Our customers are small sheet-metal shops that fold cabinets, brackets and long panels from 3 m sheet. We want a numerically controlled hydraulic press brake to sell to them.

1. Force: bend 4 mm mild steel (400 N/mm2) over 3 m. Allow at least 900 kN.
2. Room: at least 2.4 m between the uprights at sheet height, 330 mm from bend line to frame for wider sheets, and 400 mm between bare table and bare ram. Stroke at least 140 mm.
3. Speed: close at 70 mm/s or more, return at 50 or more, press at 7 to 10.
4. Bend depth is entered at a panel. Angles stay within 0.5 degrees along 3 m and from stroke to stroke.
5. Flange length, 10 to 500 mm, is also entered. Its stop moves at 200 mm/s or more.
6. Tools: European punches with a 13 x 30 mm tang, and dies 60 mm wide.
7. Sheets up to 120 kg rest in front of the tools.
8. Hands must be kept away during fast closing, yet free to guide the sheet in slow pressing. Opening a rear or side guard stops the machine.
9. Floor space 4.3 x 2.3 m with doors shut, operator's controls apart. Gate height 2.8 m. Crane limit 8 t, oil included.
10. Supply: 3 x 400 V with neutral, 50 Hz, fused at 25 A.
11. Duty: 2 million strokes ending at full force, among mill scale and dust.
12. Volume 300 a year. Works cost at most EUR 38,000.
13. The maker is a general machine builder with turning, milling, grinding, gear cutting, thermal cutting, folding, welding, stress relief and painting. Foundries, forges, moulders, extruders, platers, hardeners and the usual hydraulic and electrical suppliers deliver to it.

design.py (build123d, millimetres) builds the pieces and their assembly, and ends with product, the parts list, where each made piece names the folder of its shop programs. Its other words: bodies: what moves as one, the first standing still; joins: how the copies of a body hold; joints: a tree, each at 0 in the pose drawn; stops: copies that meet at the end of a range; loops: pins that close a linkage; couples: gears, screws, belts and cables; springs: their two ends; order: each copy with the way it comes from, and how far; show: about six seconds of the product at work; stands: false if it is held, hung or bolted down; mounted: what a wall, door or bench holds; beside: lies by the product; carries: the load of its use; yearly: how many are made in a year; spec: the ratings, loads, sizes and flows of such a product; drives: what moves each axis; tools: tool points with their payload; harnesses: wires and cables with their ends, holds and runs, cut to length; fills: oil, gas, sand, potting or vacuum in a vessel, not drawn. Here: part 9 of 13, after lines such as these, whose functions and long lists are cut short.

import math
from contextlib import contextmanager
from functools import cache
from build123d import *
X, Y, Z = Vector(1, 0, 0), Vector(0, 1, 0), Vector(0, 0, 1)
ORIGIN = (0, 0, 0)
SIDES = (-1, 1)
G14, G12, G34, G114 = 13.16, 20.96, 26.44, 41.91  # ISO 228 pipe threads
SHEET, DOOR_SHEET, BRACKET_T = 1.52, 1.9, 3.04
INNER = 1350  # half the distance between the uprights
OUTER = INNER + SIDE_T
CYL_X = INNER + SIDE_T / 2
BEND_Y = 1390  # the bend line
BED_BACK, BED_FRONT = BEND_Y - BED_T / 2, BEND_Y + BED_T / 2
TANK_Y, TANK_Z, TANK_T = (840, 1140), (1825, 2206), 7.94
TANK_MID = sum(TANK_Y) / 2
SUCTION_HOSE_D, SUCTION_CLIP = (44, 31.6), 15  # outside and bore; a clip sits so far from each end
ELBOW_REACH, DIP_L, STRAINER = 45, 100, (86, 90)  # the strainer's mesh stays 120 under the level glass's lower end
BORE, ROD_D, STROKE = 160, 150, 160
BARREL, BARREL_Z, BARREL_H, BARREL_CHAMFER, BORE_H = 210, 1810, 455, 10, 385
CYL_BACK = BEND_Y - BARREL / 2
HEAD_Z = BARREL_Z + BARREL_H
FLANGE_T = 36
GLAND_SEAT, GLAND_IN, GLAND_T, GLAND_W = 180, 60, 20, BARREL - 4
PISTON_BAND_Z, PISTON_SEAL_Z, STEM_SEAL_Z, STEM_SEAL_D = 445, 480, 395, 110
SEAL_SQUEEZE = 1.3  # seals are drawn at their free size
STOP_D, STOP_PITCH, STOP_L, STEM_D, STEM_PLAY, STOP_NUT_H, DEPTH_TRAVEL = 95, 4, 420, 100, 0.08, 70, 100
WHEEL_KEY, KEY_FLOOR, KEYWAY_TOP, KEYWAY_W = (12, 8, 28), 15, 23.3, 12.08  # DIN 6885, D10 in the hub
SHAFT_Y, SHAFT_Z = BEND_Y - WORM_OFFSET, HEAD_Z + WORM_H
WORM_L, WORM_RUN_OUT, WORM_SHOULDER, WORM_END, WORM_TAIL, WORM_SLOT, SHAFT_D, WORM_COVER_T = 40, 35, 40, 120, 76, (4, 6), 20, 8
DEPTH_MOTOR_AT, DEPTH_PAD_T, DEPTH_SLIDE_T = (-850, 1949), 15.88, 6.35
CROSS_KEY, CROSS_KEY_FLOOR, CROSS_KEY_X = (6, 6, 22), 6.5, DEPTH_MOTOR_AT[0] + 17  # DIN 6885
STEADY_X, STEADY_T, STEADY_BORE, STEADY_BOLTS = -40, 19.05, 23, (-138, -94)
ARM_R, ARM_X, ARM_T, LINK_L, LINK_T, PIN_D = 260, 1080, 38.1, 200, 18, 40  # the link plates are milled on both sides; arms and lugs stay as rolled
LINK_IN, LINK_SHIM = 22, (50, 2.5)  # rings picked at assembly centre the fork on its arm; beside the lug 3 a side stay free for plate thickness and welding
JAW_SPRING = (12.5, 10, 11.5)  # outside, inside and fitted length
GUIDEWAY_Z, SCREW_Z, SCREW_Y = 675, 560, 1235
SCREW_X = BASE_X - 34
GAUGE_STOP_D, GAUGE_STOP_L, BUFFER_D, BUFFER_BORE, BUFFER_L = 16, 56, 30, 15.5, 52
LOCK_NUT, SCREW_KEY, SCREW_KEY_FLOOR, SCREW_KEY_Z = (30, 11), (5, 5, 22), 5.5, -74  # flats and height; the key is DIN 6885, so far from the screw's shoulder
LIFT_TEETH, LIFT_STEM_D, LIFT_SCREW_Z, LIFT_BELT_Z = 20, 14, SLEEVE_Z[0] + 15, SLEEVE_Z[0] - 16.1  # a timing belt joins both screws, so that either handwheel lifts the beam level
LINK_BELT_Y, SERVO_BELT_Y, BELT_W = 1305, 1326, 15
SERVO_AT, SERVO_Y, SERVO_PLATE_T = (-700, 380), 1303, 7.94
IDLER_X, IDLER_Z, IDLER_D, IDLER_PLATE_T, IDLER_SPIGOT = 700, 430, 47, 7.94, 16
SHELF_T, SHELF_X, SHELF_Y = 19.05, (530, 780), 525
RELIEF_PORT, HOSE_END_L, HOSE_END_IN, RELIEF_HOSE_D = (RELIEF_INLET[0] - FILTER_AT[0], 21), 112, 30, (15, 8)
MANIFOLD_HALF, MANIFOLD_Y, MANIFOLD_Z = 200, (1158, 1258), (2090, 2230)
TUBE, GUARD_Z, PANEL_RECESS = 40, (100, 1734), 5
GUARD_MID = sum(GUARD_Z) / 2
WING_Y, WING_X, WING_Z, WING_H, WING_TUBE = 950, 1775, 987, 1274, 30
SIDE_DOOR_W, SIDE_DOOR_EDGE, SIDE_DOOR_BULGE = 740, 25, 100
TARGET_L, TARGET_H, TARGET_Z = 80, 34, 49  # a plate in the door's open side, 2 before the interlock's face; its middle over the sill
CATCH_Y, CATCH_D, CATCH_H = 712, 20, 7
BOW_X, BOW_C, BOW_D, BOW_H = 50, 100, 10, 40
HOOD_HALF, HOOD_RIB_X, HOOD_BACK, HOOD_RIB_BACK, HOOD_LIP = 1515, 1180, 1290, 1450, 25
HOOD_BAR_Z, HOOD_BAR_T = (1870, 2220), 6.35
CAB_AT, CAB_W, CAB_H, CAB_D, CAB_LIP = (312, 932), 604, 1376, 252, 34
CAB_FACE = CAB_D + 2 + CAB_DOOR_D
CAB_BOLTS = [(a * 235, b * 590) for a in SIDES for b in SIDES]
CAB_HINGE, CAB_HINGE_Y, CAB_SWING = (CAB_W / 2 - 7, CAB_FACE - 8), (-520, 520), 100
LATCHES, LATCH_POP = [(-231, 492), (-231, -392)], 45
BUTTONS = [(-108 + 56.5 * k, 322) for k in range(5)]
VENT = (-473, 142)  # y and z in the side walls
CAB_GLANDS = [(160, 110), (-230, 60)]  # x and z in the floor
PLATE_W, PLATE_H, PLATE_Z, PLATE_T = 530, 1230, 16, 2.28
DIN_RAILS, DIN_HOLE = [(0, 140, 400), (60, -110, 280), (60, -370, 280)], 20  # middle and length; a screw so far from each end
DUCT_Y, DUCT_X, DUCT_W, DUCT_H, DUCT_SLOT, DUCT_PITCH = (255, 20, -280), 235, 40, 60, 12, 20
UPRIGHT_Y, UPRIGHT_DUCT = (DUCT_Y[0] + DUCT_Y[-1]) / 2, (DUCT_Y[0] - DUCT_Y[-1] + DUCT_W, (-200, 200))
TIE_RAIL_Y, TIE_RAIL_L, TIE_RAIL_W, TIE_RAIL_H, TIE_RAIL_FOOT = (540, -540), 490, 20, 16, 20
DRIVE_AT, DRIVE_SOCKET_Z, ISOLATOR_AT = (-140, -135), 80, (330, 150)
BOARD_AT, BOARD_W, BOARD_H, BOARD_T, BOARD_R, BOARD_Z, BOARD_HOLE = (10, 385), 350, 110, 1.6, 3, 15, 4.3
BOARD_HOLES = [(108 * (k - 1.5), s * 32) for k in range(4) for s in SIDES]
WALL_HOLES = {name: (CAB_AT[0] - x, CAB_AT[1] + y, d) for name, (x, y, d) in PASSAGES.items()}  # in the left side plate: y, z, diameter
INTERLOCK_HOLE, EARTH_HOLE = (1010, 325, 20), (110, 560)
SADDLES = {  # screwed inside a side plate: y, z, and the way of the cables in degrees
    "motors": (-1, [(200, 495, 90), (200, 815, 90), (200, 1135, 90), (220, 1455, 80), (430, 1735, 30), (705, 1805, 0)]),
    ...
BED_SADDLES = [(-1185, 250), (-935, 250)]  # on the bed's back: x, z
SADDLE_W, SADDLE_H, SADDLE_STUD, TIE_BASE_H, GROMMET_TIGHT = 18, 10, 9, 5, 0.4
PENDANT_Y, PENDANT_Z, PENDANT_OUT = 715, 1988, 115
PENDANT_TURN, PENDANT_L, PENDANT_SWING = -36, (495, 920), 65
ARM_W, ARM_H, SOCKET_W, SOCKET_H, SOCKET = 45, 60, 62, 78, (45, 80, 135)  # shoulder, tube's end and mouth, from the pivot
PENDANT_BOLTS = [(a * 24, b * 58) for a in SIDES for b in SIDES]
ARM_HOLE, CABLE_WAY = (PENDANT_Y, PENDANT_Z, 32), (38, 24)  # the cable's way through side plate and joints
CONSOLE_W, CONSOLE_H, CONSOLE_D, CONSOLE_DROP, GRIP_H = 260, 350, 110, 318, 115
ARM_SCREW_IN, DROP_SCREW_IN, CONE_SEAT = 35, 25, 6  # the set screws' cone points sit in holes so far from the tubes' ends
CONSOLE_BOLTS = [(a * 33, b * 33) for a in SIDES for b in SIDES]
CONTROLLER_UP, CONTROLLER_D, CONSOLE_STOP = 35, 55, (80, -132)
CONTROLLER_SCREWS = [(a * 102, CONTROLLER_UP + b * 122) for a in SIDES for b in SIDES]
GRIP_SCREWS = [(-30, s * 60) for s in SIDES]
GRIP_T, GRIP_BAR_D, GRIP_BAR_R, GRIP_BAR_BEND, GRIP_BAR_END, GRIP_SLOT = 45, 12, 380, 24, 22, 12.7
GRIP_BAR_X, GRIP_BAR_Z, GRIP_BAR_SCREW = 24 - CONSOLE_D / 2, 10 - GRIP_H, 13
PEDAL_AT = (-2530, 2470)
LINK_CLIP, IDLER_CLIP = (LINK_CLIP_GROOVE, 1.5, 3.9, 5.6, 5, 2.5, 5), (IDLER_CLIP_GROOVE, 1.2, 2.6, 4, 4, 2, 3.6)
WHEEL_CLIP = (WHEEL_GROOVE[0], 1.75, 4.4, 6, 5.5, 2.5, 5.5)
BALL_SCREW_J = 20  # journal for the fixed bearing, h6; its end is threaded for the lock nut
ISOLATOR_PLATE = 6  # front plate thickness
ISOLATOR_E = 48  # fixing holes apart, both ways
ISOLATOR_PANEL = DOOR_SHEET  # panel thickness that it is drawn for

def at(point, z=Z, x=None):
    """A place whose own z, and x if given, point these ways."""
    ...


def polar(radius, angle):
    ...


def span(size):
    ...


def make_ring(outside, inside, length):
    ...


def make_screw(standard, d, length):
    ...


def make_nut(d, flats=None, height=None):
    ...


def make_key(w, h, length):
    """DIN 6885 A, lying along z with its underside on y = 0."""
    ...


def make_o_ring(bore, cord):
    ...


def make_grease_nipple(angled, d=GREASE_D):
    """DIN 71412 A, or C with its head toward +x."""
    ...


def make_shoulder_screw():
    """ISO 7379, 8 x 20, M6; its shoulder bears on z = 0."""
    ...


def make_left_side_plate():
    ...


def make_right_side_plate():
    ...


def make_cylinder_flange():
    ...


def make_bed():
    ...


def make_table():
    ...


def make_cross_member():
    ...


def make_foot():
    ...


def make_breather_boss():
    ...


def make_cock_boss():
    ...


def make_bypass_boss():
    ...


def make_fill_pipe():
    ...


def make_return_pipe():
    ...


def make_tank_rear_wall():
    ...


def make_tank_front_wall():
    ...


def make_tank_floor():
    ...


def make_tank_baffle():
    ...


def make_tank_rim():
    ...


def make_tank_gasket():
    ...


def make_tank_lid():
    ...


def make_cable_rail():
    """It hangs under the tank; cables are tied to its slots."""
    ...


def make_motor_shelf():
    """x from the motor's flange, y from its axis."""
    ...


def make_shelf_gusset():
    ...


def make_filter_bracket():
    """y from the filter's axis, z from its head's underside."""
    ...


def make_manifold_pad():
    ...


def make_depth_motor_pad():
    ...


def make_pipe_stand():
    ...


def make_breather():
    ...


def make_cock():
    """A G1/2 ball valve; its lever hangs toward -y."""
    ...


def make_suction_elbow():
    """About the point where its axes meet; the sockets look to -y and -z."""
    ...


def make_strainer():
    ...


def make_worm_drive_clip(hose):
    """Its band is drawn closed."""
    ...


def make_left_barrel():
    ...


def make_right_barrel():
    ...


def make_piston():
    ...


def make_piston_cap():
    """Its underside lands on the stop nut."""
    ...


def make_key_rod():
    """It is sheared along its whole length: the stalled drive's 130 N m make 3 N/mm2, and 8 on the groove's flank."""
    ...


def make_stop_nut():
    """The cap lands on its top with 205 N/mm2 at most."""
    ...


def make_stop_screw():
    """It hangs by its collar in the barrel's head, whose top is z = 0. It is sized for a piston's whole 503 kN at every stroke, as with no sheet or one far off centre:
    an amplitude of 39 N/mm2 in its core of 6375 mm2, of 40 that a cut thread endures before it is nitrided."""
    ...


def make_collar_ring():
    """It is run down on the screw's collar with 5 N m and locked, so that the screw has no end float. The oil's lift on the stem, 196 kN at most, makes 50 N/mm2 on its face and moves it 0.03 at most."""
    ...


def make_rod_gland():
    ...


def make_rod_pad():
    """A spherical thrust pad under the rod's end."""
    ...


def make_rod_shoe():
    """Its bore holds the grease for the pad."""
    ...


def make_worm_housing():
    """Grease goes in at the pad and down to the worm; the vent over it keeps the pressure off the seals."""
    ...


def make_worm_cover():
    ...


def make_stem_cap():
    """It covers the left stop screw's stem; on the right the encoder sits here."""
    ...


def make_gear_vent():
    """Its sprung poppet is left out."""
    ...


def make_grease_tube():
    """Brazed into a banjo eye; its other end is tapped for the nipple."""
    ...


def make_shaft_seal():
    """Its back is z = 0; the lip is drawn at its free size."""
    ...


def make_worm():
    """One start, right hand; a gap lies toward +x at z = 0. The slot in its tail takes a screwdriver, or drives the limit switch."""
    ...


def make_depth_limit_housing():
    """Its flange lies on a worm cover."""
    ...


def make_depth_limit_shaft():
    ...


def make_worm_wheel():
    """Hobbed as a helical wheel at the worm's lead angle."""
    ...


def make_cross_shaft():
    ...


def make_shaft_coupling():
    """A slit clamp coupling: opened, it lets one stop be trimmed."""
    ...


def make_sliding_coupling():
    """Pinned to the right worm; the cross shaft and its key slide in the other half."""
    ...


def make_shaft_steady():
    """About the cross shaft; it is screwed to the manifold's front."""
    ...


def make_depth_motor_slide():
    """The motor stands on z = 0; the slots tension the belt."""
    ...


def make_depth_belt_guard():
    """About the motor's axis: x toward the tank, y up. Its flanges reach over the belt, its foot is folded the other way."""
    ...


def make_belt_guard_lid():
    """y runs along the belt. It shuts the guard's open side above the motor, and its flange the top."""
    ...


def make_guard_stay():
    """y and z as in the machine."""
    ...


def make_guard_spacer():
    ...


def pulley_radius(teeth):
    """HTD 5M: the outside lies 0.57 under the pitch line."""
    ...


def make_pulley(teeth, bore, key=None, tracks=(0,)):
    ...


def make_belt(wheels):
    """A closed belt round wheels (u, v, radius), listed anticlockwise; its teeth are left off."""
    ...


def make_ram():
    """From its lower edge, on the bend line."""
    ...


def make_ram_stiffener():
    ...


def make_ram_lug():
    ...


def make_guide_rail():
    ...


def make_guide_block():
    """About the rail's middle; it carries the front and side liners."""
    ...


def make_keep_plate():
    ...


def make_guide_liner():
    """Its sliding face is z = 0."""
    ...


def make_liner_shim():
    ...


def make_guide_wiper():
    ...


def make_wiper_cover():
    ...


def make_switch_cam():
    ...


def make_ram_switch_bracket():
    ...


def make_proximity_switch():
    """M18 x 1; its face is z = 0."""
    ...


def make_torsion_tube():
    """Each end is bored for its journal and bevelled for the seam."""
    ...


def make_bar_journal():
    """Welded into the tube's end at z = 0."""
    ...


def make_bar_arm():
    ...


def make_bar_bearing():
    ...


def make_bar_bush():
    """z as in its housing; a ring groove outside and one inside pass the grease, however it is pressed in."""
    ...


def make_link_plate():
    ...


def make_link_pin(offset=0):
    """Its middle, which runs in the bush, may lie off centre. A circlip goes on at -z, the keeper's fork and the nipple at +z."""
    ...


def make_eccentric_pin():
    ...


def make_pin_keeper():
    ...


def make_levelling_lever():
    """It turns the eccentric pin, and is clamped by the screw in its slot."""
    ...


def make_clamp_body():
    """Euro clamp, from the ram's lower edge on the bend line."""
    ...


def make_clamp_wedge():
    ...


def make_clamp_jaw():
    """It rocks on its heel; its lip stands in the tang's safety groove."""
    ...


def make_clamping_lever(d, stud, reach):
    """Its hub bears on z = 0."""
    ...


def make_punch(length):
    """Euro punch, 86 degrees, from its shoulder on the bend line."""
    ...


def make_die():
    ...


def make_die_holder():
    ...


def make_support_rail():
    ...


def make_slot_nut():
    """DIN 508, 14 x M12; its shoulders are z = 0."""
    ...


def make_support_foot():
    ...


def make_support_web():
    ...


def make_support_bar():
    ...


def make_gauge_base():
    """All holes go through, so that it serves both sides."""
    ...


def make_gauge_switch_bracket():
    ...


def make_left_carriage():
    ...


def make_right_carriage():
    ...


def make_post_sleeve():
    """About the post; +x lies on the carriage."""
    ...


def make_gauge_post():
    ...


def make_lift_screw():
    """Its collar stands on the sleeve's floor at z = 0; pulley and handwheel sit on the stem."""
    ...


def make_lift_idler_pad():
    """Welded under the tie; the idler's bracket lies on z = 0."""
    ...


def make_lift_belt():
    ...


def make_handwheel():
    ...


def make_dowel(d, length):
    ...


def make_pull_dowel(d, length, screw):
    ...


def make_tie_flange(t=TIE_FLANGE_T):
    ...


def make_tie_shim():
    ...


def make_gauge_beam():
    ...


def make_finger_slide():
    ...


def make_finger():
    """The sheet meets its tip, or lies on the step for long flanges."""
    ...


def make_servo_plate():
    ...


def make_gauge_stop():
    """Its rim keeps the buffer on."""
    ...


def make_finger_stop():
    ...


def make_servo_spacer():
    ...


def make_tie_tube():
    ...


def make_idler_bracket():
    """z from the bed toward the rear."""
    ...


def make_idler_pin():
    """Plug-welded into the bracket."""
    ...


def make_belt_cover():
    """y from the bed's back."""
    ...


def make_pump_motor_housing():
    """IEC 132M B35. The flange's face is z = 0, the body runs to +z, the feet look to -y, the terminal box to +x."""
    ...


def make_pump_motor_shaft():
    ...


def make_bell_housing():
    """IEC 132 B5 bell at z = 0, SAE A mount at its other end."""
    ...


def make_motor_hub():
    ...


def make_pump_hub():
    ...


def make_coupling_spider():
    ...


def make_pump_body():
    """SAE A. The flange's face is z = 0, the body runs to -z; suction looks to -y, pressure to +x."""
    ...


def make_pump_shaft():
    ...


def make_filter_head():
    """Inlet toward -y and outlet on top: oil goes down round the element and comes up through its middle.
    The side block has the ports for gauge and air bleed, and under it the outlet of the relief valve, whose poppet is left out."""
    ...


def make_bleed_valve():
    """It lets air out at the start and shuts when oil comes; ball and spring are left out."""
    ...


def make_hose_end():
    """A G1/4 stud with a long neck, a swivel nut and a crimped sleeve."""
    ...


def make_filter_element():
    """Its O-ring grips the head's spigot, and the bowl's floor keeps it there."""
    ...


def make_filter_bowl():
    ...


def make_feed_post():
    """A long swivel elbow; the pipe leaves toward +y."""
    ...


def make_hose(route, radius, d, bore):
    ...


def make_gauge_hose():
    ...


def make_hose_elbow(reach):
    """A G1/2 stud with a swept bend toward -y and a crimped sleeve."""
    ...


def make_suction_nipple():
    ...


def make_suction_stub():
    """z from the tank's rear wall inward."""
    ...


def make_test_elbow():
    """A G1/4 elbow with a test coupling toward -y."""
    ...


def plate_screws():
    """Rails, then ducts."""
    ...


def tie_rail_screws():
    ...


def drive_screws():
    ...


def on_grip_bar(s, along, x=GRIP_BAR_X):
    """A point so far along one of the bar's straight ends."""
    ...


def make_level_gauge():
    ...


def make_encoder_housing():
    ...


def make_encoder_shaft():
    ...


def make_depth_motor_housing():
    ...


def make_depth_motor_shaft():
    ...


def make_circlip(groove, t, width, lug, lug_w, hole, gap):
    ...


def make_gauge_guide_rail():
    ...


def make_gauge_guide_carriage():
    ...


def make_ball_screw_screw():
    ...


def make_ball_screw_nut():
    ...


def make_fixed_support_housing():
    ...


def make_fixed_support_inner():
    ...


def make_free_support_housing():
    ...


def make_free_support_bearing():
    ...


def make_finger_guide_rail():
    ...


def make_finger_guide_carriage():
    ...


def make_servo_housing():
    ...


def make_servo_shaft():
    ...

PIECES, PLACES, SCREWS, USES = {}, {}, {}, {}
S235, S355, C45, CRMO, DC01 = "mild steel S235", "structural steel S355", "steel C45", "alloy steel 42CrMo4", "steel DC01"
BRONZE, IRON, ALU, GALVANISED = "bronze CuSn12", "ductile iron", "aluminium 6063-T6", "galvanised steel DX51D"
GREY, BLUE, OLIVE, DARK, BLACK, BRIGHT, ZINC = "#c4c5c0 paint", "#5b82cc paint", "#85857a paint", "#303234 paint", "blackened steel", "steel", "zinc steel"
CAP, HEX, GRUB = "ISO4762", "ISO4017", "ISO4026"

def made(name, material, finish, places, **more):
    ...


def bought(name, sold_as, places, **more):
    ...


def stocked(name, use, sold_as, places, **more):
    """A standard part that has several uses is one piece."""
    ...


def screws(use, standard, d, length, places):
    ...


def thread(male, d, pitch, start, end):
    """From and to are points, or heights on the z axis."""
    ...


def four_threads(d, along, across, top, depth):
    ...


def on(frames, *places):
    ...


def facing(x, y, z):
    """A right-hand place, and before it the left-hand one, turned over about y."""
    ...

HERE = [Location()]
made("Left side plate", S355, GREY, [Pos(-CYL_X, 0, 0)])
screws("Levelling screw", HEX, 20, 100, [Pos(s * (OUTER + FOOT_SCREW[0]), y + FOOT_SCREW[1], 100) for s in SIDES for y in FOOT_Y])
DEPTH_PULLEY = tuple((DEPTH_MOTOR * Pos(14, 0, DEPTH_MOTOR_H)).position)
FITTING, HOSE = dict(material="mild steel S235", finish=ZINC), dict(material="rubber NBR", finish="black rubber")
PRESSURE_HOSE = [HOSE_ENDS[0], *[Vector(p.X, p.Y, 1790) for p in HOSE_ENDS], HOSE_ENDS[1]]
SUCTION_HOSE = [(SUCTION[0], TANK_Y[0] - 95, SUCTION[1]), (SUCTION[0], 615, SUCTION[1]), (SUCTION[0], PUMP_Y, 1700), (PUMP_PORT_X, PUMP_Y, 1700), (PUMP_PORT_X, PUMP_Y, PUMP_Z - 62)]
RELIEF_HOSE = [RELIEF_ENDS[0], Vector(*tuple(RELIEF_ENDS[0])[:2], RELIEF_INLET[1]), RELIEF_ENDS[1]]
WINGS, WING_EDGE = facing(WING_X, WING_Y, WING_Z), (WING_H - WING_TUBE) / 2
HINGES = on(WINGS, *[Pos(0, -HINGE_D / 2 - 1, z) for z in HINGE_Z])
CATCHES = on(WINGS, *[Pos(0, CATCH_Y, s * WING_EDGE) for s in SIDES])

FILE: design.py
made("Interlock target", DC01, BLUE, facing(WING_X, WING_Y + SIDE_DOOR_W - DOOR_SHEET, WING_Z - WING_H / 2 + TARGET_Z))
bought("Catch magnet", "pot magnet 20 x 7, tapped M4, 25 N", on(CATCHES, at(ORIGIN, X)), material=S235, finish=ZINC, grams=12, threads=[thread(False, 4, 0.7, 0, CATCH_H)])
screws("Catch screw", CAP, 4, 8, on(CATCHES, at((-2, 0, 0), -X)))
bought("Bow handle", "bow handle 10 x 100, tapped M5", on(WINGS, at((BOW_X, SIDE_DOOR_W, 0), Y, Z)), material=S235, finish="chrome", grams=95,
       threads=[thread(False, 5, 0.8, (x, 0, 0), (x, 0, 20)) for x in span(BOW_C)])
screws("Handle screw", CAP, 5, 20, on(PLACES["Bow handle"], *[at((x, 0, -DOOR_SHEET), -Z) for x in span(BOW_C)]))
made("Window pane", "acrylic", "clear", WINGS)
bought("Window seal", "glazing strip, H section 17 x 10, for sheet 1.5 and pane 3", WINGS, material="rubber EPDM", finish="black rubber", grams=260)
bought("Hinge pin half", "weld-on hinge 12 x 70", HINGES, material=S235, finish=BLUE, grams=70)
bought("Hinge eye half", "weld-on hinge 12 x 70", HINGES, material=S235, finish=BLUE, grams=25)

# Hood
made("Hood skin", DC01, BLUE, HERE)
made("Left hood cheek", DC01, BLUE, [Pos(-HOOD_HALF, 0, 0)])
made("Right hood cheek", DC01, BLUE, [Pos(HOOD_HALF, 0, 0)])
made("Left hood rib", DC01, BLUE, [Pos(-HOOD_RIB_X, 0, 0)])
made("Right hood rib", DC01, BLUE, [Pos(HOOD_RIB_X, 0, 0)])
made("Hood bar", S235, BLUE, [facing(CYL_X, BEND_Y + BARREL / 2, z)[k] for k in (0, 1) for z in HOOD_BAR_Z])
screws("Hood screw", HEX, 10, 20, on(PLACES["Hood bar"], *[at((s * 75, HOOD_BAR_T, 0), Y) for s in SIDES]))

# Cabinet
CABINET = at((-OUTER, *CAB_AT), -X, -Y)
CAB_DOOR, PLATE = CABINET * Pos(0, 0, CAB_FACE), CABINET * Pos(0, 0, PLATE_Z + PLATE_T)
CAB_HINGES = [CABINET * at((CAB_HINGE[0], y, CAB_HINGE[1]), -Y) for y in CAB_HINGE_Y]
CONTROLS = [CAB_DOOR * Pos(x, y, 0) for x, y in BUTTONS]


def on_rail(row, *xs):
    return [PLATE * Pos(x, DIN_RAILS[row][1], 2) for x in xs]


made("Cabinet shell", DC01, OLIVE, [CABINET])
made("Cabinet roof", DC01, OLIVE, [CABINET * Pos(0, CAB_H / 2, 0)])
made("Cabinet floor", DC01, OLIVE, [CABINET * Pos(0, -CAB_H / 2, 0)])
made("Cabinet door", DC01, OLIVE, [CAB_DOOR])
bought("Cabinet seal", "self-adhesive door seal, EPDM foam strip 10 x 8", [CAB_DOOR], material="foam", finish="black", grams=50)
bought("Cabinet hinge lug", "concealed weld-on cabinet hinge, 100 degrees", CAB_HINGES, grams=25, **FITTING)
bought("Cabinet hinge eye", "concealed weld-on cabinet hinge, 100 degrees", CAB_HINGES, grams=12, **FITTING)
bought("Latch body", "swing-handle cabinet latch 28 x 140", [CAB_DOOR * Pos(x, y, 0) for x, y in LATCHES], material="zinc", finish="dark grey paint", grams=190)
bought("Latch handle", "swing-handle cabinet latch 28 x 140", PLACES["Latch body"], material="zinc", finish="black paint", grams=90, threads=[thread(False, 4, 0.7, -27.9, -17.9)])
bought("Latch cam", "latch cam 48, square 7", on(PLACES["Latch body"], Pos(0, 0, CAB_D - DOOR_SHEET - CAB_FACE)), grams=28, **FITTING)
bought("Latch washer", "ISO7089 M4", on(PLACES["Latch cam"], at((0, 0, -4), -Z)))
screws("Latch screw", CAP, 4, 8, on(PLACES["Latch washer"], Pos(0, 0, 0.8)))
bought("Vent grille", "cabinet outlet filter, cut-out 124", [CABINET * at((CAB_W / 2, *VENT), X, -Z)], material="ABS V0", finish="#b8a48c plastic", grams=150)
bought("Filter fan", "snap-in fan with filter 150, 55 m3/h, 230 V 19 W", [CABINET * at((-CAB_W / 2, *VENT), -X, Z)], material="abs v0", finish="light grey plastic", grams=1000)
bought("Key switch head", "panel key switch 22 mm, 2 positions, maintained, 1 NO", CONTROLS[:1], material="pa6", finish="black plastic", grams=12, threads=[thread(True, 22, 1.5, -2, -16)])
bought("Key switch lock", "panel key switch 22 mm, 2 positions, maintained, 1 NO", CONTROLS[:1], material="zinc alloy", finish="chrome", grams=24)
bought("Key switch contacts", "panel key switch 22 mm, 2 positions, maintained, 1 NO", CONTROLS[:1], material="pa6", finish="grey plastic", grams=20)
bought("Selector head", "panel selector switch 22 mm, 2 positions, maintained, 1 NO + 1 NC", CONTROLS[1:4:2], material="pa6", finish="black plastic", grams=12, threads=[thread(True, 22, 1.5, -2, -16)])
bought("Selector nut", "fixing ring nut M22 x 1.5", CONTROLS[:4], material="pa6", finish="grey plastic", grams=2.5, threads=[thread(False, 22, 1.5, -2, -6.87)])
bought("Selector handle", "panel selector switch 22 mm, 2 positions, maintained, 1 NO + 1 NC", CONTROLS[1:4:2], material="pa6", finish="black plastic", grams=7)
bought("Selector contacts", "panel selector switch 22 mm, 2 positions, maintained, 1 NO + 1 NC", CONTROLS[1:4:2], material="pa6", finish="grey plastic", grams=31)
bought("Start barrel", "industrial push button 22 mm, momentary, flush, 1 NO, lit 24 V", CONTROLS[2:3], material="pa66", finish="black plastic", grams=12, threads=[thread(True, 22, 1.5, -1, -14)])
bought("Start button", "industrial push button 22 mm, momentary, flush, 1 NO, lit 24 V", CONTROLS[2:3], material="pc", finish="green plastic", grams=2.5)
bought("Start blocks", "industrial push button 22 mm, momentary, flush, 1 NO, lit 24 V", CONTROLS[2:3], material="pa66", finish="grey plastic", grams=30)
bought("Legend plate", "legend plate 30 x 16, self-adhesive", CONTROLS, material="PVC", finish="white plastic", grams=1)
ISOLATOR, MAIN_SWITCH = CABINET * at((-CAB_W / 2, *ISOLATOR_AT), -X, Z), "main isolator 32 A, 400 V, 4-pole, padlockable, panel mounting"
bought("Isolator plate", MAIN_SWITCH, [ISOLATOR], material="abs", finish="yellow plastic", grams=20)
bought("Isolator body", MAIN_SWITCH, [ISOLATOR * Rot(0, 0, 90)], material="pa6", finish="black plastic", grams=144,
       threads=four_threads(4, ISOLATOR_E, ISOLATOR_E, -ISOLATOR_PANEL, 12))
bought("Isolator knob", MAIN_SWITCH, [ISOLATOR], material="pa6", finish="red plastic", grams=16)
screws("Isolator screw", CAP, 4, 12, [ISOLATOR * Pos(a * ISOLATOR_E / 2, b * ISOLATOR_E / 2, ISOLATOR_PLATE - 2.5) for a in SIDES for b in SIDES])
GLANDS = [CABINET * at((x, -CAB_H / 2, z), -Y) for x, z in CAB_GLANDS]
bought("Cable gland", "cable gland M25 x 1.5, cable 10 to 17", GLANDS, material="PA6", finish="grey plastic", grams=20, threads=[thread(True, 25, 1.5, 0, -10)])
bought("Cable gland nut", "lock nut M25 x 1.5", on(GLANDS, at((0, 0, -DOOR_SHEET), -Z)), material="PA6", finish="grey plastic", grams=4, threads=[thread(False, 25, 1.5, 0, 6)])
made("Mounting plate", GALVANISED, ZINC, [CABINET * Pos(0, 0, PLATE_Z)])
made("Plate spacer", S235, OLIVE, [CABINET * Pos(x, y, DOOR_SHEET) for x, y in CAB_BOLTS])
screws("Cabinet bolt", CAP, 10, 35, [PLATE * Pos(x, y, 0) for x, y in CAB_BOLTS])
bought("Din rail", "DIN rail 35 x 7.5, 400 long", [PLATE * Pos(x, y, 0) for x, y, _ in DIN_RAILS[:1]], grams=140, **FITTING)
bought("Short din rail", "DIN rail 35 x 7.5, 280 long", [PLATE * Pos(x, y, 0) for x, y, _ in DIN_RAILS[1:]], grams=98, **FITTING)
DUCTING, RAIL_GEAR = dict(material="PVC", finish="grey plastic"), dict(material="PA6-GF30 V0", finish="light grey plastic")
bought("Cross duct", "slotted wiring duct 40 x 60, 426 long", [PLATE * Pos(0, y, 0) for y in DUCT_Y], grams=100, **DUCTING)
bought("Upright duct", "slotted wiring duct 40 x 60, 575 long", [PLATE * at((s * DUCT_X, UPRIGHT_Y, 0), Z, Y) for s in SIDES], grams=130, **DUCTING)
bought("Cross duct cover", "clip-on duct cover 40, 426 long", PLACES["Cross duct"], grams=45, **DUCTING)
bought("Upright duct cover", "clip-on duct cover 40, 575 long", PLACES["Upright duct"], grams=60, **DUCTING)
screws("Plate screw", CAP, 4, 8, [PLATE * Pos(x, y, 1) for x, y in plate_screws()])
bought("Power supply", "rail power supply 230 V to 24 V 10 A 240 W", on_rail(0, -153), grams=1000, **RAIL_GEAR)
bought("Safety relay", "safety relay 24 V, two channels, monitored reset, 3 NO 6 A", on_rail(0, -90), grams=260, material="PA6-GF30 V0", finish="yellow plastic")
bought("Control breaker", "circuit breaker 2-pole C6 400 V", on_rail(0, -20, 16, 52), grams=200, **RAIL_GEAR)
bought("Depth breaker", "circuit breaker 3-pole D4 400 V", on_rail(0, 97), grams=300, **RAIL_GEAR)
bought("Motor breaker", "circuit breaker 3-pole D20 400 V", on_rail(0, 151), grams=300, **RAIL_GEAR)
bought("Contactor", "contactor 3-pole 25 A, 1 NC, coil 24 V DC with suppressor", on_rail(1, 155, 55), grams=380, **RAIL_GEAR)
bought("Pump overload relay", "thermal overload relay 12 to 18 A 400 V, on its rail base", on_rail(1, 109), grams=190, **RAIL_GEAR)
bought("Depth inverter", "frequency inverter 0.37 kW, 3 x 400 V, 1.5 A, CANopen, DC braking, motor protection, for rail 35", on_rail(1, -36), grams=900, **RAIL_GEAR)
bought("Motor terminal block", "rail terminals 6 mm2 41 A, set of 3 and earth", on_rail(2, 20, -30), grams=65, **RAIL_GEAR)
bought("Earth terminal block", "rail earth terminals 6 mm2, set of 4, bonded by the rail", on_rail(2, 85), grams=90, material="PA6-GF30 V0", finish="#9cb82c plastic")
bought("Mains terminal block", "rail terminals 6 mm2 41 A, set of 4 and earth", on_rail(2, CAB_GLANDS[0][0]), grams=80, **RAIL_GEAR)
bought("Rail end stop", "snap-on end stop for rail 35", on_rail(0, -188, 181) + on_rail(1, -75.5, 181) + on_rail(2, -50, 184), grams=6, **RAIL_GEAR)
SERVO_DRIVE = "servo drive 0.75 kW, 230 V, 5.5 A, CANopen, safe torque off, 70 x 168 x 180"
bought("Servo drive housing", SERVO_DRIVE, [PLATE * Pos(*DRIVE_AT, 0)], material="pc-abs v0", finish="dark grey plastic", grams=1600)
screws("Drive screw", CAP, 4, 8, [PLATE * Pos(x, y, 3) for x, y in drive_screws()])

# Pendant and pedal
SHOULDER = at((-OUTER - PENDANT_OUT, PENDANT_Y, PENDANT_Z), Z, -X)
KNEE = SHOULDER * Rot(0, 0, PENDANT_TURN) * Pos(PENDANT_L[0], 0, 0)
DROP = KNEE * Rot(0, 0, PENDANT_TURN) * Pos(PENDANT_L[1], 0, 0)
CONSOLE = DROP * Pos(0, 0, -CONSOLE_DROP)
CONSOLE_FACE = CONSOLE * at((CONSOLE_D / 2 + DOOR_SHEET, 0, -CONSOLE_H / 2), X)
WALL_JOINT, KNEE_JOINT, SWIVEL = (f"support arm 45/60 {unit} with friction brake" for unit in ("wall joint", "intermediate joint", "swivel coupling"))
CASTING, GRUB_X = dict(material="aluminium A380", finish="#8e9294 paint"), SOCKET[1] + ARM_SCREW_IN


def socket_thread(s):
    return thread(False, 8, 1.25, (s * GRUB_X, 0, SOCKET_H / 2), (s * GRUB_X, 0, ARM_H / 2))


def drop_thread(z):
    return thread(False, 8, 1.25, (SOCKET_H / 2, 0, z), (ARM_H / 2, 0, z))


bought("Wall joint fork", WALL_JOINT, [SHOULDER], grams=1300, **CASTING)
bought("Wall joint tongue", WALL_JOINT, [SHOULDER * Rot(0, 0, PENDANT_TURN)], grams=900, threads=[socket_thread(1)], **CASTING)
bought("Knee joint fork", KNEE_JOINT, [KNEE], grams=900, threads=[socket_thread(-1)], **CASTING)
bought("Knee joint tongue", KNEE_JOINT, [KNEE * Rot(0, 0, PENDANT_TURN)], grams=900, threads=[socket_thread(1)], **CASTING)
bought("Joint boot", "support arm 45/60 bellows", [SHOULDER, KNEE], material="rubber NBR", finish="black rubber", grams=300)
screws("Pendant bolt", CAP, 10, 35, [at((-OUTER - 18, PENDANT_Y + y, PENDANT_Z + z), -X) for y, z in PENDANT_BOLTS])
made("Inner arm", ALU, "aluminium", [KNEE * at((-PENDANT_L[0] / 2, 0, 0), X)])
made("Outer arm", ALU, "aluminium", [DROP * at((-PENDANT_L[1] / 2, 0, 0), X)])
bought("Pendant elbow", "support arm 45/60 elbow", [DROP], grams=1100, threads=[socket_thread(-1), drop_thread(-90)], **CASTING)
made("Drop tube", ALU, "aluminium", [DROP * at((0, 0, (68 - 65 - CONSOLE_DROP) / 2), Z, -Y)])
bought("Swivel socket", SWIVEL, [CONSOLE], grams=700, threads=[drop_thread(93)], **CASTING)
bought("Swivel flange", SWIVEL, [CONSOLE], grams=400, threads=[thread(False, 6, 1, (x, y, 0), (x, y, 10)) for x, y in CONSOLE_BOLTS], **CASTING)
bought("Arm set screw", "cone-point set screw M8 x 12, ISO 4027, 45H", on([SHOULDER, KNEE], Rot(0, 0, PENDANT_TURN) * Pos(GRUB_X, 0, ARM_H / 2 + 10)) + on([KNEE, DROP], Pos(-GRUB_X, 0, ARM_H / 2 + 10))
       + [DROP * at((ARM_H / 2 + 10, 0, -90), X), CONSOLE * at((ARM_H / 2 + 10, 0, 93), X)], material="alloy steel", finish=BLACK, grams=3, threads=[thread(True, 8, 1.25, 0, -9)])
made("Console shell", DC01, DARK, [CONSOLE])
made("Console roof", DC01, DARK, [CONSOLE])
made("Console floor", DC01, DARK, [CONSOLE * Pos(0, 0, -CONSOLE_H)])
made("Console front", DC01, DARK, [CONSOLE_FACE])
GRIP = CONSOLE * Pos(0, 0, -CONSOLE_H)
made("Console grip", "aluminium 6061-T6", DARK, [GRIP])
made("Grip bar", S235, "chrome", [GRIP])
screws("Grip bar screw", CAP, 4, 20, [GRIP * at(on_grip_bar(s, GRIP_BAR_SCREW, GRIP_BAR_X + GRIP_BAR_D / 2), X) for s in SIDES])
screws("Console screw", CAP, 6, 12, [CONSOLE * at((x, y, -BRACKET_T), -Z) for x, y in CONSOLE_BOLTS])
screws("Grip screw", CAP, 6, 16, [CONSOLE * Pos(x, y, BRACKET_T - CONSOLE_H) for x, y in GRIP_SCREWS])
bought("Controller", "press brake NC controller, 2 axes, 24 V 15 W", [CONSOLE_FACE * Pos(0, CONTROLLER_UP, 0)], material="ABS V0", finish="grey plastic", grams=1600)
screws("Controller screw", CAP, 4, 12, [CONSOLE_FACE * Pos(x, y, 6) for x, y in CONTROLLER_SCREWS])
STOP_BUTTONS = [CONTROLS[4], CONSOLE_FACE * Pos(*CONSOLE_STOP, 0)]
bought("Emergency stop body", "emergency stop button 22 mm, 40 mm head, twist release, 2 NC", STOP_BUTTONS, material="pa6", finish="black plastic", grams=14, threads=[thread(True, 22, 1.5, -13, -0.5)])
bought("Emergency stop head", "emergency stop button 22 mm, 40 mm head, twist release, 2 NC", STOP_BUTTONS, material="pa6", finish="red plastic", grams=14)
bought("Emergency stop nut", "emergency stop button 22 mm, 40 mm head, twist release, 2 NC", STOP_BUTTONS, material="pa6", finish="grey plastic", grams=4, threads=[thread(False, 22, 1.5, -8.122, -2.024)])
bought("Emergency stop contacts", "emergency stop button 22 mm, 40 mm head, twist release, 2 NC", STOP_BUTTONS, material="pa6", finish="grey plastic", grams=28)
PEDAL, PEDAL_UNIT = Pos(*PEDAL_AT, 0), "two-hand control stand, ISO 13851 type IIIC relay inside, with hooded twin foot switch (2 NO each) and emergency stop, 24 V"
bought("Pedal stand", PEDAL_UNIT, [PEDAL], material=S235, finish=GREY, grams=15000)
bought("Pedal stop head", PEDAL_UNIT, [PEDAL * Pos(0, -92, 850)], material="PA6", finish="red plastic", grams=40)

# Relay board, earthing and what holds the cables
BOARD = PLATE * Pos(*BOARD_AT, BOARD_Z)
made("Relay board", "FR4", "green", [BOARD])
bought("Board standoff", "brass board spacer 15 long, M4 inside and outside, hexagon 7", [BOARD * Pos(x, y, -BOARD_Z) for x, y in BOARD_HOLES], material="brass", finish="nickel", grams=5,
       threads=[thread(True, 4, 0.7, 0, -8), thread(False, 4, 0.7, BOARD_Z, BOARD_Z - 10)])
screws("Board screw", CAP, 4, 8, [BOARD * Pos(x, y, BOARD_T) for x, y in BOARD_HOLES])
made("Tie rail", GALVANISED, ZINC, [PLATE * Pos(0, y, 0) for y in TIE_RAIL_Y])
screws("Tie rail screw", CAP, 4, 8, [PLATE * Pos(x, y, SHEET) for x, y in tie_rail_screws()])


def in_door(x, y, along=X):
    return CAB_DOOR * at((x, y, -DOOR_SHEET), -Z, along)


def by_hinges(y, z):
    """On the inside of the cabinet's rear wall, x downward."""
    return CABINET * at((CAB_W / 2 - DOOR_SHEET, y, z), -X, -Y)


def through_wall(s, y, z, _):
    return at((s * INNER, y, z), X * s)


FRAME_EARTH, LUG_T = at((-INNER, *EARTH_HOLE), X, -Z), 1
bought("Earth stud", "weld stud M6 x 16, ISO 13918 PT, steel 4.8, copper plated", [by_hinges(DUCT_Y[2] + 70, 60), by_hinges(-100, 190), in_door(200, -100, -Y)], material=S235, finish="copper plated steel", grams=3,
       threads=[thread(True, 6, 1, 2, 16)])
bought("Earth washer", "ISO7089 M6", on(PLACES["Earth stud"], Pos(0, 0, 1)) + [FRAME_EARTH])
stocked("Nut M6", "Earth nut", "ISO4032 M6", on(PLACES["Earth washer"][:3], Pos(0, 0, 1.6 + LUG_T)))
screws("Earth screw", CAP, 6, 12, [FRAME_EARTH * Pos(0, 0, 1.6 + LUG_T)])
GROMMET, NYLON = dict(material="rubber NBR", finish="black rubber"), dict(material="PA6", finish="black plastic")
bought("Large grommet", "rubber wall grommet, hole 50, wall 40", [through_wall(-1, *WALL_HOLES["signals"])], grams=26, **GROMMET)
bought("Grommet", "rubber wall grommet, hole 32, wall 40", [through_wall(-1, *hole) for hole in (*list(WALL_HOLES.values())[1:], ARM_HOLE)], grams=16, **GROMMET)
bought("Small grommet", "rubber wall grommet, hole 20, wall 40", [through_wall(s, *INTERLOCK_HOLE) for s in SIDES], grams=7, **GROMMET)

SADDLE_ROWS = {name: [at((s * INNER, y, z), X * -s, (0, *polar(1, angle))) for y, z, angle in row] for name, (s, row) in SADDLES.items()}
SADDLE_ROWS["servo"] += [at((x, BED_BACK, z), -Y) for x, z in BED_SADDLES]
bought("Tie saddle", "screw-in cable tie saddle with stud M6, for ties to 8", sum(SADDLE_ROWS.values(), []), grams=3, threads=[thread(True, 6, 1, 0, -SADDLE_STUD)], **NYLON)
WING_SILL = WING_Z - WING_EDGE
BASE_ROWS = {
    "hinge": [by_hinges(300, 170), in_door(200, 200, Y)],
    "over buttons": [in_door(x, BUTTONS[0][1] + 65, -X) for x in (150, -20)],
    "under buttons": [in_door(x, BUTTONS[0][1] - 65, -X) for x in (150, -20)],
    "console": [CONSOLE * at((SHEET - CONSOLE_D / 2, -70, -120), X, -Z)],
    "pump": [at((SHELF_X[1] + 90, TANK_Y[0], 1930), -Y, Z)],
    "depth": [at((DEPTH_MOTOR_AT[0] + 90, TANK_MID, TANK_Z[0]), -Z, Y)],
    "pilot valve": [at((-100, TANK_Y[1], 1920), Y, Z), at((-140, MANIFOLD_Y[1], 2195), Y, Z)],
    "main valve": [at((100, TANK_Y[1], 1920), Y, Z), at((140, MANIFOLD_Y[1], 2195), Y, Z)],
    "head": [at((INNER - 15, CYL_BACK - FLANGE_T, HEAD_Z - 20), -Y, Z)],
    "rear door": [at((x, TUBE, GUARD_MID), Y) for x in (-1240, -1045, -850)],
    **{f"{hand} door": [at((s * (OUTER + 170), WING_Y + WING_TUBE, WING_SILL), Y, X * s)] + [at((s * (WING_X - WING_TUBE), y, WING_SILL), X * -s, Y) for y in (1120, 1420)] for s, hand in zip(SIDES, ("left", "right"))},
}
bought("Tie base", "bonded cable tie base 24 x 24", sum(BASE_ROWS.values(), []), grams=2, **NYLON)

def copies(name, piece):
    return [place * piece for place in PLACES[name]]


def fasteners(name):
    return copies(name, make_screw(*SCREWS[name]))


if __name__ == "__main__":
    assembly = Compound(children=[
        *copies("Left side plate", make_left_side_plate()),  # Left side plate
        *copies("Right side plate", make_right_side_plate()),  # Right side plate
        *copies("Cylinder flange", make_cylinder_flange()),  # Cylinder flange
        *copies("Bed", make_bed()),  # Bed
        *copies("Table", make_table()),  # Table
        *copies("Cross member", make_cross_member()),  # Cross member
        *copies("Foot", make_foot()),  # Foot
        *fasteners("Levelling screw"),  # Levelling screw
        *copies("Levelling nut", make_nut(20, height=10)),  # Levelling nut
        *copies("Tank rear wall", make_tank_rear_wall()),  # Tank rear wall
        *copies("Tank front wall", make_tank_front_wall()),  # Tank front wall
        *copies("Tank floor", make_tank_floor()),  # Tank floor
        *copies("Tank baffle", make_tank_baffle()),  # Tank baffle
        *copies("Tank rim", make_tank_rim()),  # Tank rim
        *copies("Tank gasket", make_tank_gasket()),  # Tank gasket
        *copies("Tank lid", make_tank_lid()),  # Tank lid
        *copies("Breather boss", make_breather_boss()),  # Breather boss
        *copies("Cock boss", make_cock_boss()),  # Cock boss
        *copies("Bypass boss", make_bypass_boss()),  # Bypass boss
        *copies("Cable rail", make_cable_rail()),  # Cable rail
        *copies("Breather", make_breather()),  # Breather
        *copies("Cock", make_cock()),  # Cock
        *copies("Level glass", make_level_gauge()),  # Level glass
        *copies("Suction stub", make_suction_stub()),  # Suction stub
        *copies("Strainer", make_strainer()),  # Strainer
        *copies("Suction elbow", make_suction_elbow()),  # Suction elbow
        *copies("Dip leg", make_ring(G114, 35, DIP_L)),  # Dip leg
        *copies("Fill pipe", make_fill_pipe()),  # Fill pipe
        *copies("Return pipe", make_return_pipe()),  # Return pipe
        *copies("Motor shelf", make_motor_shelf()),  # Motor shelf
        *copies("Shelf gusset", make_shelf_gusset()),  # Shelf gusset
        *copies("Filter bracket", make_filter_bracket()),  # Filter bracket
        *copies("Manifold pad", make_manifold_pad()),  # Manifold pad
        *copies("Depth motor pad", make_depth_motor_pad()),  # Depth motor pad
        *copies("Pipe stand", make_pipe_stand()),  # Pipe stand
        *copies("Left barrel", make_left_barrel()),  # Left barrel
        *copies("Right barrel", make_right_barrel()),  # Right barrel
        *fasteners("Cylinder bolt"),  # Cylinder bolt
        *copies("Rod gland", make_rod_gland()),  # Rod gland
        *fasteners("Cap screw M16x45"),  # Cap screw M16x45
        *copies("Rod seal", make_ring(165, ROD_D - 2 * SEAL_SQUEEZE, 12)),  # Rod seal
        *copies("Rod wiper", make_ring(160, ROD_D - SEAL_SQUEEZE, 7)),  # Rod wiper
        *copies("Gland seal", make_ring(GLAND_SEAT + SEAL_SQUEEZE, 172, 6)),  # Gland seal
        *copies("Stem seal", make_ring(STEM_SEAL_D, STEM_D - SEAL_SQUEEZE, 8)),  # Stem seal
        *copies("Piston", make_piston()),  # Piston
        *copies("Piston seal", make_ring(BORE + 2 * SEAL_SQUEEZE, 140, 12)),  # Piston seal
        *copies("Piston band", make_ring(BORE - 0.04, 157, 20)),  # Piston band
        *copies("Piston cap", make_piston_cap()),  # Piston cap
        *fasteners("Cap lock screw"),  # Cap lock screw
        *copies("Key rod", make_key_rod()),  # Key rod
        *copies("Stop nut", make_stop_nut()),  # Stop nut
        *copies("Stop screw", make_stop_screw()),  # Stop screw
        *copies("Collar ring", make_collar_ring()),  # Collar ring
        *copies("Rod pad", make_rod_pad()),  # Rod pad
        *copies("Rod shoe", make_rod_shoe()),  # Rod shoe
        *fasteners("Rod bolt"),  # Rod bolt
        *copies("Worm housing", make_worm_housing()),  # Worm housing
        *copies("Stem cap", make_stem_cap()),  # Stem cap
        *copies("Gear vent", make_gear_vent()),  # Gear vent
        *copies("Grease tube", make_grease_tube()),  # Grease tube
        *copies("Worm wheel", make_worm_wheel()),  # Worm wheel
        *copies("Wheel key", make_key(*WHEEL_KEY)),  # Wheel key
        *copies("Wheel circlip", make_circlip(*WHEEL_CLIP)),  # Wheel circlip
        *copies("Worm", make_worm()),  # Worm
        *copies("Worm bearing inner ring", make_ring(27, 20, 12)),  # Worm bearing inner ring
        *copies("Worm bearing outer ring", make_ring(42, 27.5, 12)),  # Worm bearing outer ring
        *copies("Worm cover", make_worm_cover()),  # Worm cover
        *copies("Worm seal", make_shaft_seal()),  # Worm seal
        *copies("Depth limit housing", make_depth_limit_housing()),  # Depth limit housing
        *copies("Depth limit shaft", make_depth_limit_shaft()),  # Depth limit shaft
        *fasteners("Cap screw M5x20"),  # Cap screw M5x20
        *copies("Encoder housing", make_encoder_housing()),  # Encoder housing
        *copies("Encoder shaft", make_encoder_shaft()),  # Encoder shaft
        *copies("Encoder spacer", make_ring(5, 3.2, 10)),  # Encoder spacer
        *fasteners("Cap screw M3x16"),  # Cap screw M3x16
        *fasteners("Encoder set screw"),  # Encoder set screw
        *copies("Cross shaft", make_cross_shaft()),  # Cross shaft
        *copies("Shaft coupling", make_shaft_coupling()),  # Shaft coupling
        *copies("Sliding coupling", make_sliding_coupling()),  # Sliding coupling
        *copies("Shaft steady", make_shaft_steady()),  # Shaft steady
        *copies("Steady bush", make_ring(STEADY_BORE, SHAFT_D + 0.06, 15)),  # Steady bush
        *fasteners("Cap screw M8x35"),  # Cap screw M8x35
        *copies("Depth motor slide", make_depth_motor_slide()),  # Depth motor slide
        *fasteners("Cap screw M8x20"),  # Cap screw M8x20
        *copies("Depth belt guard", make_depth_belt_guard()),  # Depth belt guard
        *copies("Belt guard lid", make_belt_guard_lid()),  # Belt guard lid
        *copies("Guard stay", make_guard_stay()),  # Guard stay
        *copies("Guard spacer", make_guard_spacer()),  # Guard spacer
        *copies("Depth motor housing", make_depth_motor_housing()),  # Depth motor housing
        *copies("Depth motor shaft", make_depth_motor_shaft()),  # Depth motor shaft
        *copies("Depth motor stud", make_dowel(6, 16)),  # Depth motor stud
        *copies("Nut M6", make_nut(6)),  # Nut M6
        *copies("Depth motor pulley", make_pulley(20, 14, (5, 9.3))),  # Depth motor pulley
        *copies("Cross shaft pulley", make_pulley(30, 20, (6, 12.8))),  # Cross shaft pulley
        *copies("Cross shaft key", make_key(*CROSS_KEY)),  # Cross shaft key
        *copies("Depth belt", make_belt([(*DEPTH_PULLEY[1:], pulley_radius(20)), (SHAFT_Y, SHAFT_Z, pulley_radius(30))])),  # Depth belt
        *copies("Ram", make_ram()),  # Ram
        *copies("Ram stiffener", make_ram_stiffener()),  # Ram stiffener
        *copies("Ram lug", make_ram_lug()),  # Ram lug
        *copies("Guide rail", make_guide_rail()),  # Guide rail
        *fasteners("Cap screw M16x50"),  # Cap screw M16x50
        *copies("Guide block", make_guide_block()),  # Guide block
        *copies("Keep plate", make_keep_plate()),  # Keep plate
        *copies("Guide liner", make_guide_liner()),  # Guide liner
        *copies("Liner shim", make_liner_shim()),  # Liner shim
        *copies("Liner O-ring", make_o_ring(8, 2.5)),  # Liner O-ring
        *copies("Guide wiper", make_guide_wiper()),  # Guide wiper
        *copies("Wiper cover", make_wiper_cover()),  # Wiper cover
        *fasteners("Cap screw M6x35"),  # Cap screw M6x35
        *fasteners("Cap screw M6x40"),  # Cap screw M6x40
        *fasteners("Guide bolt"),  # Guide bolt
        *copies("Switch cam", make_switch_cam()),  # Switch cam
        *fasteners("Cap screw M6x16"),  # Cap screw M6x16
        *copies("Ram switch bracket", make_ram_switch_bracket()),  # Ram switch bracket
        *copies("Proximity switch", make_proximity_switch()),  # Proximity switch
        *copies("Switch nut", make_nut(18, 24, 4)),  # Switch nut
        *copies("Torsion tube", make_torsion_tube()),  # Torsion tube
        *copies("Bar journal", make_bar_journal()),  # Bar journal
        *copies("Bar arm", make_bar_arm()),  # Bar arm
        *copies("Bar bearing", make_bar_bearing()),  # Bar bearing
        *copies("Bar bush", make_bar_bush()),  # Bar bush
        *copies("Bar bearing dowel", make_pull_dowel(16, 50, 8)),  # Bar bearing dowel
        *copies("Link plate", make_link_plate()),  # Link plate
        *copies("Link pin", make_link_pin()),  # Link pin
        *copies("Eccentric pin", make_eccentric_pin()),  # Eccentric pin
        *copies("Pin keeper", make_pin_keeper()),  # Pin keeper
        *copies("Levelling lever", make_levelling_lever()),  # Levelling lever
        *copies("Keeper washer", make_ring(20, 10.5, 2)),  # Keeper washer
        *fasteners("Cap screw M10x25"),  # Cap screw M10x25
        *copies("Link bush", make_ring(PIN_D + 4, PIN_D + 0.03, 38)),  # Link bush
        *copies("Link shim", make_ring(LINK_SHIM[0], PIN_D + 0.1, LINK_SHIM[1])),  # Link shim
        *copies("Link circlip", make_circlip(*LINK_CLIP)),  # Link circlip
        *copies("Grease nipple", make_grease_nipple(False)),  # Grease nipple
        *copies("Angled grease nipple", make_grease_nipple(True)),  # Angled grease nipple
        *copies("Clamp body", make_clamp_body()),  # Clamp body
        *copies("Clamp wedge", make_clamp_wedge()),  # Clamp wedge
        *copies("Clamp jaw", make_clamp_jaw()),  # Clamp jaw
        *fasteners("Cap screw M10x30"),  # Cap screw M10x30
        *copies("Jaw screw", make_shoulder_screw()),  # Jaw screw
        *copies("Jaw spring", make_ring(*JAW_SPRING)),  # Jaw spring
        *copies("Clamp lever", make_clamping_lever(10, 40, 78)),  # Clamp lever
        *copies("Punch 835", make_punch(835)),  # Punch 835
        *copies("Punch 300", make_punch(300)),  # Punch 300
        *copies("Punch 200", make_punch(200)),  # Punch 200
        *copies("Punch 100", make_punch(100)),  # Punch 100
        *copies("Die", make_die()),  # Die
        *copies("Die holder", make_die_holder()),  # Die holder
        *copies("Support rail", make_support_rail()),  # Support rail
        *copies("Support foot", make_support_foot()),  # Support foot
        *copies("Support web", make_support_web()),  # Support web
        *copies("Support bar", make_support_bar()),  # Support bar
        *copies("Slot nut", make_slot_nut()),  # Slot nut
        *copies("Gauge base", make_gauge_base()),  # Gauge base
        *fasteners("Cap screw M12x35"),  # Cap screw M12x35
        *copies("Gauge base dowel", make_dowel(10, 35)),  # Gauge base dowel
        *copies("Guideway rail", make_gauge_guide_rail()),  # Guideway rail
        *copies("Guideway carriage", make_gauge_guide_carriage()),  # Guideway carriage
        *fasteners("Cap screw M6x25"),  # Cap screw M6x25
        *copies("Ball screw", make_ball_screw_screw()),  # Ball screw
        *copies("Screw lock nut", make_nut(BALL_SCREW_J, *LOCK_NUT)),  # Screw lock nut
        *copies("Circlip 20", make_circlip(*IDLER_CLIP)),  # Circlip 20
        *copies("Screw key", make_key(*SCREW_KEY)),  # Screw key
        *copies("Ball nut", make_ball_screw_nut()),  # Ball nut
        *copies("Ball nut nipple", make_grease_nipple(False, 6)),  # Ball nut nipple
        *copies("Fixed support housing", make_fixed_support_housing()),  # Fixed support housing
        *copies("Fixed support inner", make_fixed_support_inner()),  # Fixed support inner
        *copies("Free support housing", make_free_support_housing()),  # Free support housing
        *copies("Free support bearing", make_free_support_bearing()),  # Free support bearing
        *fasteners("Cap screw M8x65"),  # Cap screw M8x65
        *copies("Left carriage", make_left_carriage()),  # Left carriage
        *copies("Right carriage", make_right_carriage()),  # Right carriage
        *copies("Gauge stop", make_gauge_stop()),  # Gauge stop
        *copies("Gauge buffer", make_ring(BUFFER_D, BUFFER_BORE, BUFFER_L)),  # Gauge buffer
        *fasteners("Gauge stop screw"),  # Gauge stop screw
        *copies("Gauge switch bracket", make_gauge_switch_bracket()),  # Gauge switch bracket
        *copies("Post sleeve", make_post_sleeve()),  # Post sleeve
        *fasteners("Cap screw M10x35"),  # Cap screw M10x35
        *copies("Tie tube", make_tie_tube()),  # Tie tube
        *copies("Tie flange", make_tie_flange()),  # Tie flange
        *copies("Tie shim", make_tie_shim()),  # Tie shim
        *copies("Gauge post", make_gauge_post()),  # Gauge post
        *copies("Lift screw", make_lift_screw()),  # Lift screw
        *copies("Handwheel", make_handwheel()),  # Handwheel
        *copies("Lift pulley", make_pulley(LIFT_TEETH, LIFT_STEM_D)),  # Lift pulley
        *copies("Lift belt", make_lift_belt()),  # Lift belt
        *copies("Lift idler pad", make_lift_idler_pad()),  # Lift idler pad
        *copies("Pin 4x30", make_dowel(4, 30)),  # Pin 4x30
        *copies("Gauge beam", make_gauge_beam()),  # Gauge beam
        *copies("Finger rail", make_finger_guide_rail()),  # Finger rail
        *copies("Finger carriage", make_finger_guide_carriage()),  # Finger carriage
        *copies("Finger slide", make_finger_slide()),  # Finger slide
        *copies("Finger", make_finger()),  # Finger
        *copies("Finger lever", make_clamping_lever(8, 63, 63)),  # Finger lever
        *copies("Finger stop", make_finger_stop()),  # Finger stop
        *copies("Servo housing", make_servo_housing()),  # Servo housing
        *copies("Servo shaft", make_servo_shaft()),  # Servo shaft
        *copies("Servo plate", make_servo_plate()),  # Servo plate
        *copies("Servo spacer", make_servo_spacer()),  # Servo spacer
        *copies("Servo pulley", make_pulley(24, 19, (6, 12.3))),  # Servo pulley
        *copies("Double pulley", make_pulley(40, 17, (5, 10.8), (0, SERVO_BELT_Y - LINK_BELT_Y))),  # Double pulley
        *copies("Screw pulley", make_pulley(40, 17, (5, 10.8))),  # Screw pulley
        *fasteners("Pulley screw"),  # Pulley screw
        *copies("Servo belt", make_belt([(-SCREW_X, SCREW_Z, pulley_radius(40)), (*SERVO_AT, pulley_radius(24))])),  # Servo belt
        *copies("Link belt", make_belt([(-SCREW_X, SCREW_Z, pulley_radius(40)), (IDLER_X, IDLER_Z, IDLER_D / 2), (SCREW_X, SCREW_Z, pulley_radius(40))])),  # Link belt
        *copies("Idler bracket", make_idler_bracket()),  # Idler bracket
        *copies("Idler pin", make_idler_pin()),  # Idler pin
        *copies("Idler inner ring", make_ring(30, 20, 20)),  # Idler inner ring
        *copies("Idler outer ring", make_ring(IDLER_D, 30.1, 20)),  # Idler outer ring
        *copies("Belt cover", make_belt_cover()),  # Belt cover
        *fasteners("Cap screw M6x12"),  # Cap screw M6x12
        *copies("Pump motor housing", make_pump_motor_housing()),  # Pump motor housing
        *copies("Pump motor shaft", make_pump_motor_shaft()),  # Pump motor shaft
        *copies("Bell housing", make_bell_housing()),  # Bell housing
        *fasteners("Bell bolt"),  # Bell bolt
        *copies("Motor hub", make_motor_hub()),  # Motor hub
        *copies("Coupling spider", make_coupling_spider()),  # Coupling spider
        *copies("Pump hub", make_pump_hub()),  # Pump hub
        *fasteners("Set screw M8x12"),  # Set screw M8x12
        *copies("Pump body", make_pump_body()),  # Pump body
        *copies("Pump shaft", make_pump_shaft()),  # Pump shaft
        *copies("Filter head", make_filter_head()),  # Filter head
        *copies("Filter bowl", make_filter_bowl()),  # Filter bowl
        *copies("Filter element", make_filter_element()),  # Filter element
        *copies("O-ring 18", make_o_ring(18, 2.5)),  # O-ring 18
        *copies("Hose elbow", make_hose_elbow(55)),  # Hose elbow
        *copies("Pressure hose", make_hose(PRESSURE_HOSE, 170, 23, 12.7)),  # Pressure hose
        *copies("Suction hose", make_hose(SUCTION_HOSE, 90, *SUCTION_HOSE_D)),  # Suction hose
        *copies("Suction hose clip", make_worm_drive_clip(SUCTION_HOSE_D[0])),  # Suction hose clip
        *copies("Suction nipple", make_suction_nipple()),  # Suction nipple
        *copies("Feed post", make_feed_post()),  # Feed post
        *copies("Test elbow", make_test_elbow()),  # Test elbow
        *copies("Gauge hose", make_gauge_hose()),  # Gauge hose
        *copies("Bleed valve", make_bleed_valve()),  # Bleed valve
        *copies("Hose end", make_hose_end()),  # Hose end
        *copies("Relief hose", make_hose(RELIEF_HOSE, 85, *RELIEF_HOSE_D)),  # Relief hose
